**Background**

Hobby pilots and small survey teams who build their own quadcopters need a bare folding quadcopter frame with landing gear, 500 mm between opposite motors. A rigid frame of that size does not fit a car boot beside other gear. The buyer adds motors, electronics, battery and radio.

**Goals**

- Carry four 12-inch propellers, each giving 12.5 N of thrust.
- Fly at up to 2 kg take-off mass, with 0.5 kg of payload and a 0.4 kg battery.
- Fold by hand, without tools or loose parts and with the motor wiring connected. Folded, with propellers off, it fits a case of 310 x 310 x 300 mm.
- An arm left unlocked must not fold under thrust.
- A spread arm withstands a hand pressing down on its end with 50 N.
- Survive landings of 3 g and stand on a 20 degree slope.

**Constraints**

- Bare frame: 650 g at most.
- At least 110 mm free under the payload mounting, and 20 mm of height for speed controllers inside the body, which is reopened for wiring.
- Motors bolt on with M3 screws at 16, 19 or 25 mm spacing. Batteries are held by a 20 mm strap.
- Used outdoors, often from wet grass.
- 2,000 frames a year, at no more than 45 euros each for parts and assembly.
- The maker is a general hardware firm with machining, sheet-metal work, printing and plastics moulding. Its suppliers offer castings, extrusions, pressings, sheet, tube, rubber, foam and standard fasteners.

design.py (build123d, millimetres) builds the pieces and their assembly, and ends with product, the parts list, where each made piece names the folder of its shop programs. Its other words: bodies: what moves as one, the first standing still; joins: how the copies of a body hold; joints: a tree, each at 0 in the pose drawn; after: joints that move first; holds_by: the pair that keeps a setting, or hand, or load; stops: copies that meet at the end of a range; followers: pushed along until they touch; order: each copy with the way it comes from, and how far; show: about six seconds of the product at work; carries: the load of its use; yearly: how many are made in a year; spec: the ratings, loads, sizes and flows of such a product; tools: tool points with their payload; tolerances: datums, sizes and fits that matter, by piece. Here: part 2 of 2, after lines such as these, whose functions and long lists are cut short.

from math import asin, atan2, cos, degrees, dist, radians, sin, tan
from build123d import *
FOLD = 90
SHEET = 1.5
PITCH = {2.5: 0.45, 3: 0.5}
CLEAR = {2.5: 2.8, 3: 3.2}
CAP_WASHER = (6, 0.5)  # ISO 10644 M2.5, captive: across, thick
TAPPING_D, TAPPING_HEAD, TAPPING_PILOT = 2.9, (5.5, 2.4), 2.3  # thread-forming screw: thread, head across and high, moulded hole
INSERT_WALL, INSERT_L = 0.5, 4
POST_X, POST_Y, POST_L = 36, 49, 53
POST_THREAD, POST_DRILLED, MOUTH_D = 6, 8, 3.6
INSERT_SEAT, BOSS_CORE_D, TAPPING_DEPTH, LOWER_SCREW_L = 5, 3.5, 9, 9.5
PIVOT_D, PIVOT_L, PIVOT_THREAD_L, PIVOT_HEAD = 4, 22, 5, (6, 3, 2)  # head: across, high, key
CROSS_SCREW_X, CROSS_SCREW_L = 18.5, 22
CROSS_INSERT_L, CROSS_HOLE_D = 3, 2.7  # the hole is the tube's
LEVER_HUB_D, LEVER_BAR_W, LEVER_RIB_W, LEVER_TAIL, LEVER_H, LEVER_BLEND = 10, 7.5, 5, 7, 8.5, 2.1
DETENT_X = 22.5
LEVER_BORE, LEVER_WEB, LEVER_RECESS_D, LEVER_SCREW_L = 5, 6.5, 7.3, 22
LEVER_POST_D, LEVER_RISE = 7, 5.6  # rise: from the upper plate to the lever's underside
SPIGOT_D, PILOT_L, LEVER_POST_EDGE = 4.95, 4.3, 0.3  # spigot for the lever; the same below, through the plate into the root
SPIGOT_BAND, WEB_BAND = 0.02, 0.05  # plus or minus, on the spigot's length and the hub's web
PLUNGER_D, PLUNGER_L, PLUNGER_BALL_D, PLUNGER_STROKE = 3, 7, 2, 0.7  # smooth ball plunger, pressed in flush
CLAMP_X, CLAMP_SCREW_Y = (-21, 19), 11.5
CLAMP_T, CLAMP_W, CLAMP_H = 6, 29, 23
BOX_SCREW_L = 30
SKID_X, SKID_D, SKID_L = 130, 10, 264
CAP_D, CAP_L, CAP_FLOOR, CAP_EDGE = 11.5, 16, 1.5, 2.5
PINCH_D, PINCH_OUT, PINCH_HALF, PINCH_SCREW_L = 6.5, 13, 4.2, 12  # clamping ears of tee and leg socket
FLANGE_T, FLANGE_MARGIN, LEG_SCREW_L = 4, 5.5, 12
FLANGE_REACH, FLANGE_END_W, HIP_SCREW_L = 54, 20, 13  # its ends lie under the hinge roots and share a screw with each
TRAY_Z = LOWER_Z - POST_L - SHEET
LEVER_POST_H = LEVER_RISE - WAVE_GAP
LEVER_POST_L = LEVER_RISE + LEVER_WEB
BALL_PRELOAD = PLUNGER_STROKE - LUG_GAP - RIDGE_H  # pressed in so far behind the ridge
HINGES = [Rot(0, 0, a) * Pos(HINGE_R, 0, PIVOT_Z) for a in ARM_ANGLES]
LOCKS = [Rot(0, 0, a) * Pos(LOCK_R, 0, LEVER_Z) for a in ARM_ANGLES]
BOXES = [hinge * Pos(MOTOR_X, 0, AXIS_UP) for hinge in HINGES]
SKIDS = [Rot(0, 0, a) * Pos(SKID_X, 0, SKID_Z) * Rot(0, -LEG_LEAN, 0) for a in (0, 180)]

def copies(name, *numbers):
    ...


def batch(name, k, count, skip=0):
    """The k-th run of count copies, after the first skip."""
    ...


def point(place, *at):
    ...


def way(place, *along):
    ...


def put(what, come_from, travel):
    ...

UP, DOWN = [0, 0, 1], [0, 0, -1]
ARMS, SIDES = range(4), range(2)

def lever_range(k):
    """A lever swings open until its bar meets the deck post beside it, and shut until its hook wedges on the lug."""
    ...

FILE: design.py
def arm_steps(k):
    n, at = k + 1, HINGES[k]
    clamps, (upper, lower) = batch("Tube clamp", k, 2), batch("Motor plate", k, 2)
    return [
        {"group": f"root {n}", "steps": [
            {"put": [f"Hinge root-{n}"]},
            put(batch("Insert", k, 4), UP, 10),
            put(f"Insert-{16 + n}", DOWN, 25),
        ]},
        {"group": f"arm {n}", "steps": [
            {"put": [f"Arm socket-{n}"]},
            put(f"Cross insert-{n}", UP, 10),
            put(f"Arm tube-{n}", way(at, 1, 0, 0), 35),
            put(f"Cross screw-{n}", DOWN, 25),
            put(clamps[0], way(at, 1, 0, 0), 50),
            put(clamps[1], way(at, 1, 0, 0), 10),
            put(upper, UP, 10),
            put(batch("Motor box screw", k, 4), UP, 35),
            put(lower, DOWN, 10),
            put(batch("Lock nut", k, 4), DOWN, 10),  # tightened in a jig that holds the motor seat level with the socket
            put(f"@root {n}", way(at, -1, 0, 0), 20),
            put(f"Pivot screw-{n}", way(at, 0, 1, 0), 35),
            put(f"Pivot nut-{n}", way(at, 0, -1, 0), 10),
        ]},
    ]


def leg_steps(k):
    n, at = k + 1, SKIDS[k]
    foam, caps = batch("Foam sleeve", k, 2), batch("Skid cap", k, 2)
    out, inward, fore, aft = way(at, 1, 0, 0), way(at, -1, 0, 0), way(at, 0, 1, 0), way(at, 0, -1, 0)
    return [
        {"group": f"leg {n}", "steps": [
            {"put": [f"Tee-{n}"]},
            put(f"Skid tube-{n}", fore, 155),
            put(f"Leg tube-{n}", way(at, 0, 0, 1), 25),
            put([*batch("Pinch screw", k, 2, 4), f"Pinch screw-{8 + n}"], out, 25),
            put([*batch("Lock nut", k, 2, 20), f"Lock nut-{24 + n}"], inward, 15),
            put(foam[0], fore, 120),
            put(foam[1], aft, 120),
            put(caps[0], fore, 20),
            put(caps[1], aft, 20),
        ]},
        {"group": f"hip {n}", "steps": [
            {"put": [f"Leg socket-{n}"]},
            put(f"@leg {n}", way(at, 0, 0, -1), 35),
            put(batch("Pinch screw", k, 2), fore, 20),
            put(batch("Lock nut", k, 2, 16), aft, 10),
        ]},
    ]


def set_all(joint, value):
    return {f"{joint} {k + 1}": value(k) for k in ARMS}


LAMINATE = "phenolic laminate"
CARBON, BLACK, RED, STEEL = "#232426 plastic", "#1c1c1e plastic", "#f02848 plastic", "blackened steel"
PLUNGER = "ball plunger 3 x 7, smooth, without collar, stainless, 4.5 to 7.5 N"
OPEN = -60  # a lever turned this far is well clear of the lug
THRUST, HAND = 12.5, 50  # newtons on each motor seat: its rotor, and a hand that forces the arm
LANDING = 30  # newtons on each skid: 2 kg in a landing of 3 g

# The frame is sold bare: motors, boards, battery and their cables are the buyer's, so it has no drives.
# Their leads drop through motor plate and tube wall, and run through tube, socket and root to 25 mm of slack between the centre plates.
product = {
    "name": "Folding carbon quadcopter frame, 500 mm",
    "yearly": 2000,
    "pieces": {
        "Centre plate": {"folder": "centre_plate", "material": LAMINATE, "finish": CARBON},
        "Upper plate": {"folder": "upper_plate", "material": LAMINATE, "finish": CARBON},
        "Deck plate": {"folder": "deck_plate", "material": LAMINATE, "finish": CARBON},
        "Motor plate": {"folder": "motor_plate", "material": LAMINATE, "finish": CARBON},
        "Post": {"folder": "post", "material": "aluminium 6061-T6", "finish": "black anodised", "threads": [
            {"male": False, "d": 3, "pitch": PITCH[3], "from": [0, 0, z], "to": [0, 0, abs(z - POST_THREAD)]} for z in (0, POST_L)]},
        "Hinge root": {"folder": "hinge_root", "material": "PA6-GF30", "finish": RED},
        "Arm socket": {"folder": "arm_socket", "material": "PA6-GF30", "finish": RED},
        "Lock lever": {"folder": "lock_lever", "material": "aluminium 6061-T6", "finish": "red anodised"},
        "Lever post": {"folder": "lever_post", "material": "aluminium 6061-T6", "finish": "red anodised"},
        "Arm tube": {"folder": "arm_tube", "material": LAMINATE, "finish": CARBON},
        "Tube clamp": {"folder": "tube_clamp", "material": "PA6-GF30", "finish": BLACK},
        "Leg socket": {"folder": "leg_socket", "material": "PA6-GF30", "finish": BLACK},
        "Leg tube": {"folder": "leg_tube", "material": LAMINATE, "finish": CARBON},
        "Tee": {"folder": "tee", "material": "PA6-GF30", "finish": BLACK},
        "Skid tube": {"folder": "skid_tube", "material": LAMINATE, "finish": CARBON},
        "Foam sleeve": {"folder": "foam_sleeve", "material": "foam", "finish": "black foam"},
        "Skid cap": {"bought": f"round rubber end cap for {SKID_D} mm tube, {CAP_L} long", "material": "rubber EPDM", "finish": "black rubber", "grams": 0.7},
        "Plate screw": {"bought": "ISO7380 M3x6", "finish": STEEL},
        "Post screw": {"bought": "ISO7380 M3x6", "finish": STEEL},
        "Root screw": {"bought": f"TAPPING {TAPPING_D}x{LOWER_SCREW_L}", "finish": STEEL},
        "Hip screw": {"bought": f"TAPPING {TAPPING_D}x{HIP_SCREW_L}", "finish": STEEL},
        "Leg screw": {"bought": f"ISO7380 M3x{LEG_SCREW_L}", "finish": STEEL},
        "Leg nut": {"bought": "ISO10511 M3", "finish": STEEL},
        "Lever screw": {"bought": f"flanged button head screw M3 x {LEVER_SCREW_L}, 10.9", "material": "alloy steel 10.9", "finish": STEEL, "grams": 1.4, "threads": [
            {"male": True, "d": 3, "pitch": PITCH[3], "from": [0, 0, 0], "to": [0, 0, -LEVER_SCREW_L]}]},
        "Cross screw": {"bought": f"socket screw with captive washer M2.5 x {CROSS_SCREW_L}, 8.8", "material": "steel 8.8", "finish": STEEL, "grams": 1.1, "threads": [
            {"male": True, "d": 2.5, "pitch": PITCH[2.5], "from": [0, 0, 0], "to": [0, 0, CAP_WASHER[1] - CROSS_SCREW_L]}]},
        "Pivot screw": {"bought": f"shoulder screw {PIVOT_D} x {PIVOT_L}, M3, head 6, 12.9", "material": "alloy steel 12.9", "finish": STEEL, "grams": 3, "threads": [
            {"male": True, "d": 3, "pitch": PITCH[3], "from": [0, 0, -PIVOT_L], "to": [0, 0, -PIVOT_L - PIVOT_THREAD_L]}]},
        "Pivot nut": {"bought": "ISO10511 M3", "finish": STEEL},
        "Motor box screw": {"bought": f"ISO4762 M2.5x{BOX_SCREW_L}", "finish": STEEL},
        "Pinch screw": {"bought": f"ISO4762 M2.5x{PINCH_SCREW_L}", "finish": STEEL},
        "Lock nut": {"bought": "ISO10511 M2.5", "finish": STEEL},
        "Wave washer": {"bought": "DIN137 M5", "finish": STEEL},
        "Insert": {"bought": f"INSERT M3x{INSERT_L}"},
        "Cross insert": {"bought": f"flanged knurled heat-set insert M2.5 x {CROSS_INSERT_L}", "material": "brass", "finish": "brass", "grams": 0.15, "threads": [
            {"male": False, "d": 2.5, "pitch": PITCH[2.5], "from": [0, 0, 0], "to": [0, 0, -CROSS_INSERT_L]}]},
        "Plunger body": {"bought": PLUNGER, "material": "stainless steel 303", "finish": "stainless steel", "grams": 0.25},
        "Plunger ball": {"bought": PLUNGER, "material": "hardened stainless steel", "finish": "hardened steel", "grams": 0.033},
    },
    "bodies": {
        "frame": ["Centre plate-1"],
        **{f"arm {k + 1}": [
            *[f"{name}-{k + 1}" for name in ("Arm socket", "Cross insert", "Cross screw", "Arm tube")],
            *batch("Motor plate", k, 2), *batch("Tube clamp", k, 2), *batch("Motor box screw", k, 4), *batch("Lock nut", k, 4),
        ] for k in ARMS},
        **{f"lever {k + 1}": [f"Lock lever-{k + 1}", f"Plunger body-{k + 1}"] for k in ARMS},
        **{f"ball {k + 1}": [f"Plunger ball-{k + 1}"] for k in ARMS},
    },
    # Each tee's middle screw crosses the slit just over the skid; its two others cross it beside the leg
    # All machine screws that have no lock nut are set with medium thread lock, which is not listed
    "joins": [
        *[[c, f"Hinge root-{k + 1}", "press"] for k in ARMS for c in batch("Insert", k, 4) + batch("Insert", k, 1, 16)],
        *[[f"Plunger body-{k + 1}", f"Lock lever-{k + 1}", "press"] for k in ARMS],
        *[[f"Cross insert-{k + 1}", f"Arm socket-{k + 1}", "press"] for k in ARMS],
        *[[f"Arm socket-{k + 1}", f"Arm tube-{k + 1}", "clamp"] for k in ARMS],
        *[[c, f"Arm tube-{k + 1}", "clamp"] for k in ARMS for c in batch("Tube clamp", k, 2)],
        *[[f"Leg socket-{k + 1}", f"Leg tube-{k + 1}", "clamp"] for k in SIDES],
        *[[f"Tee-{k + 1}", f"{name}-{k + 1}", "clamp"] for k in SIDES for name in ("Leg tube", "Skid tube")],
        *[[c, f"Skid tube-{k + 1}", "press"] for k in SIDES for c in batch("Foam sleeve", k, 2) + batch("Skid cap", k, 2)],
    ],
    "joints": [
        *[{"name": f"lock {k + 1}", "type": "hinge", "on": "frame", "moves": f"lever {k + 1}", "at": point(LOCKS[k], 0, 0, 0), "axis": UP,
           "range": lever_range(k), "holds_by": [f"Plunger ball-{k + 1}", f"Arm socket-{k + 1}"]} for k in ARMS],
        *[{"name": f"detent {k + 1}", "type": "slide", "on": f"lever {k + 1}", "moves": f"ball {k + 1}", "at": point(LOCKS[k], DETENT_X, 0, 0),
           "axis": UP, "range": [round(end - BALL_PRELOAD, 3) for end in (0, PLUNGER_STROKE)]} for k in ARMS],
        *[{"name": f"fold {k + 1}", "type": "hinge", "on": "frame", "moves": f"arm {k + 1}", "at": point(HINGES[k], 0, 0, 0), "axis": way(HINGES[k], 0, 1, 0),
           "range": [0, FOLD], "after": {f"lock {k + 1}": OPEN}, "holds_by": [f"Lock lever-{k + 1}", f"Arm socket-{k + 1}"]} for k in ARMS],
    ],
    "stops": [
        *[{"joint": f"fold {k + 1}", "at": end, "between": [f"Arm socket-{k + 1}", stop]}
          for k in ARMS for end, stop in ((0, f"Hinge root-{k + 1}"), (FOLD, "Centre plate-1"))],
        *[{"joint": f"lock {k + 1}", "at": end, "between": [f"Lock lever-{k + 1}", stop]}
          for k in ARMS for end, stop in zip(lever_range(k), (f"Post-{k + 5}", f"Arm socket-{k + 1}"))],
    ],
    "followers": [{"joint": f"detent {k + 1}", "between": [f"Plunger ball-{k + 1}", f"Arm socket-{k + 1}"], "toward": -1} for k in ARMS],
    "order": [
        *[step for k in ARMS for step in arm_steps(k)],
        *[step for k in SIDES for step in leg_steps(k)],
        {"group": "top", "steps": [
            {"put": ["Upper plate-1"]},
            put(batch("Post", 1, 4), UP, 10),
            put(batch("Post screw", 3, 4), DOWN, 10),
        ]},
        *[{"group": f"lock {k + 1}", "steps": [{"put": [f"Lock lever-{k + 1}"]}, put([f"Plunger body-{k + 1}", f"Plunger ball-{k + 1}"], DOWN, 15)]} for k in ARMS],
        {"put": ["Centre plate-1"]},
        *[step for k in ARMS for step in (put(f"@arm {k + 1}", UP, 20), put(batch("Root screw", k, 3), DOWN, 15))],
        put(batch("Post", 0, 4), DOWN, 10),
        put(batch("Post screw", 0, 4), UP, 10),
        *[step for k in SIDES for step in (
            put(f"@hip {k + 1}", DOWN, 20), put(batch("Hip screw", k, 2), DOWN, 15),
            put(batch("Leg screw", k, 4), UP, 15), put(batch("Leg nut", k, 4), DOWN, 10))],
        put("@top", UP, 20),
        put(batch("Lever post", 0, 4), UP, 10),  # their pilots also locate the plate on the roots
        put(batch("Plate screw", 0, 16), UP, 10),
        put(batch("Wave washer", 0, 4), UP, 10),
        *[put(f"@lock {k + 1}", UP, 15) for k in ARMS],
        put(batch("Lever screw", 0, 4), UP, 25),
        put("Deck plate-1", DOWN, 10),
        put(batch("Post screw", 2, 4), DOWN, 10),
        put("Deck plate-2", UP, 10),
        put(batch("Post screw", 1, 4), UP, 10),
    ],
    "show": [
        {"move": set_all("lock", lambda k: OPEN), "seconds": 1},
        {"move": set_all("fold", lambda k: FOLD), "seconds": 2},
        {"move": set_all("fold", lambda k: 0), "seconds": 2},
        {"move": set_all("lock", lambda k: 0), "seconds": 1},
    ],
    # The spigot's length and the hub's web set the wave washer's height, so that the screw never clamps the lever
    "tolerances": {
        "Lever post": {"general": "ISO 2768-mK", "datums": [[(LEVER_POST_D + SPIGOT_D) / 4, 0, LEVER_POST_H], [SPIGOT_D / 2, 0, LEVER_POST_L - LEVER_WEB / 2]],
                       "features": [{"at": [(SPIGOT_D + CLEAR[3]) / 4, 0, LEVER_POST_L], "place": SPIGOT_BAND}]},
        "Lock lever": {"general": "ISO 2768-mK", "datums": [[(LEVER_HUB_D + LEVER_BORE) / 4, 0, 0], [LEVER_BORE / 2, 0, LEVER_WEB / 2]],
                       "features": [{"at": [(LEVER_RECESS_D + LEVER_BORE) / 4, 0, LEVER_WEB], "place": WEB_BAND}]},
    },
    "tools": [{"on": "Deck plate-1", "at": [0, 0, TRAY_Z], "payload_kg": 0.5}],
    "carries": [
        {"on": ["Deck plate-1"], "newtons": 27},  # 0.9 kg of battery and payload, in a landing of 3 g
        {"on": copies("Hinge root", 1, 2, 3, 4), "newtons": 2 * LANDING},  # the whole aircraft, through the legs
    ],
    "spec": {
        "grams": 520,
        "loads": [
            {"on": "Tube clamp-2", "newtons": HAND, "way": DOWN, "at": point(BOXES[0], CLAMP_X[1], 0, CLAMP_H / 2)},  # on any one arm, against its lock
            *[{"on": batch("Motor plate", k, 2)[0], "newtons": THRUST, "way": UP, "at": point(BOXES[k], 0, 0, CLAMP_H / 2 + SHEET)} for k in ARMS],
        ],
    },
}
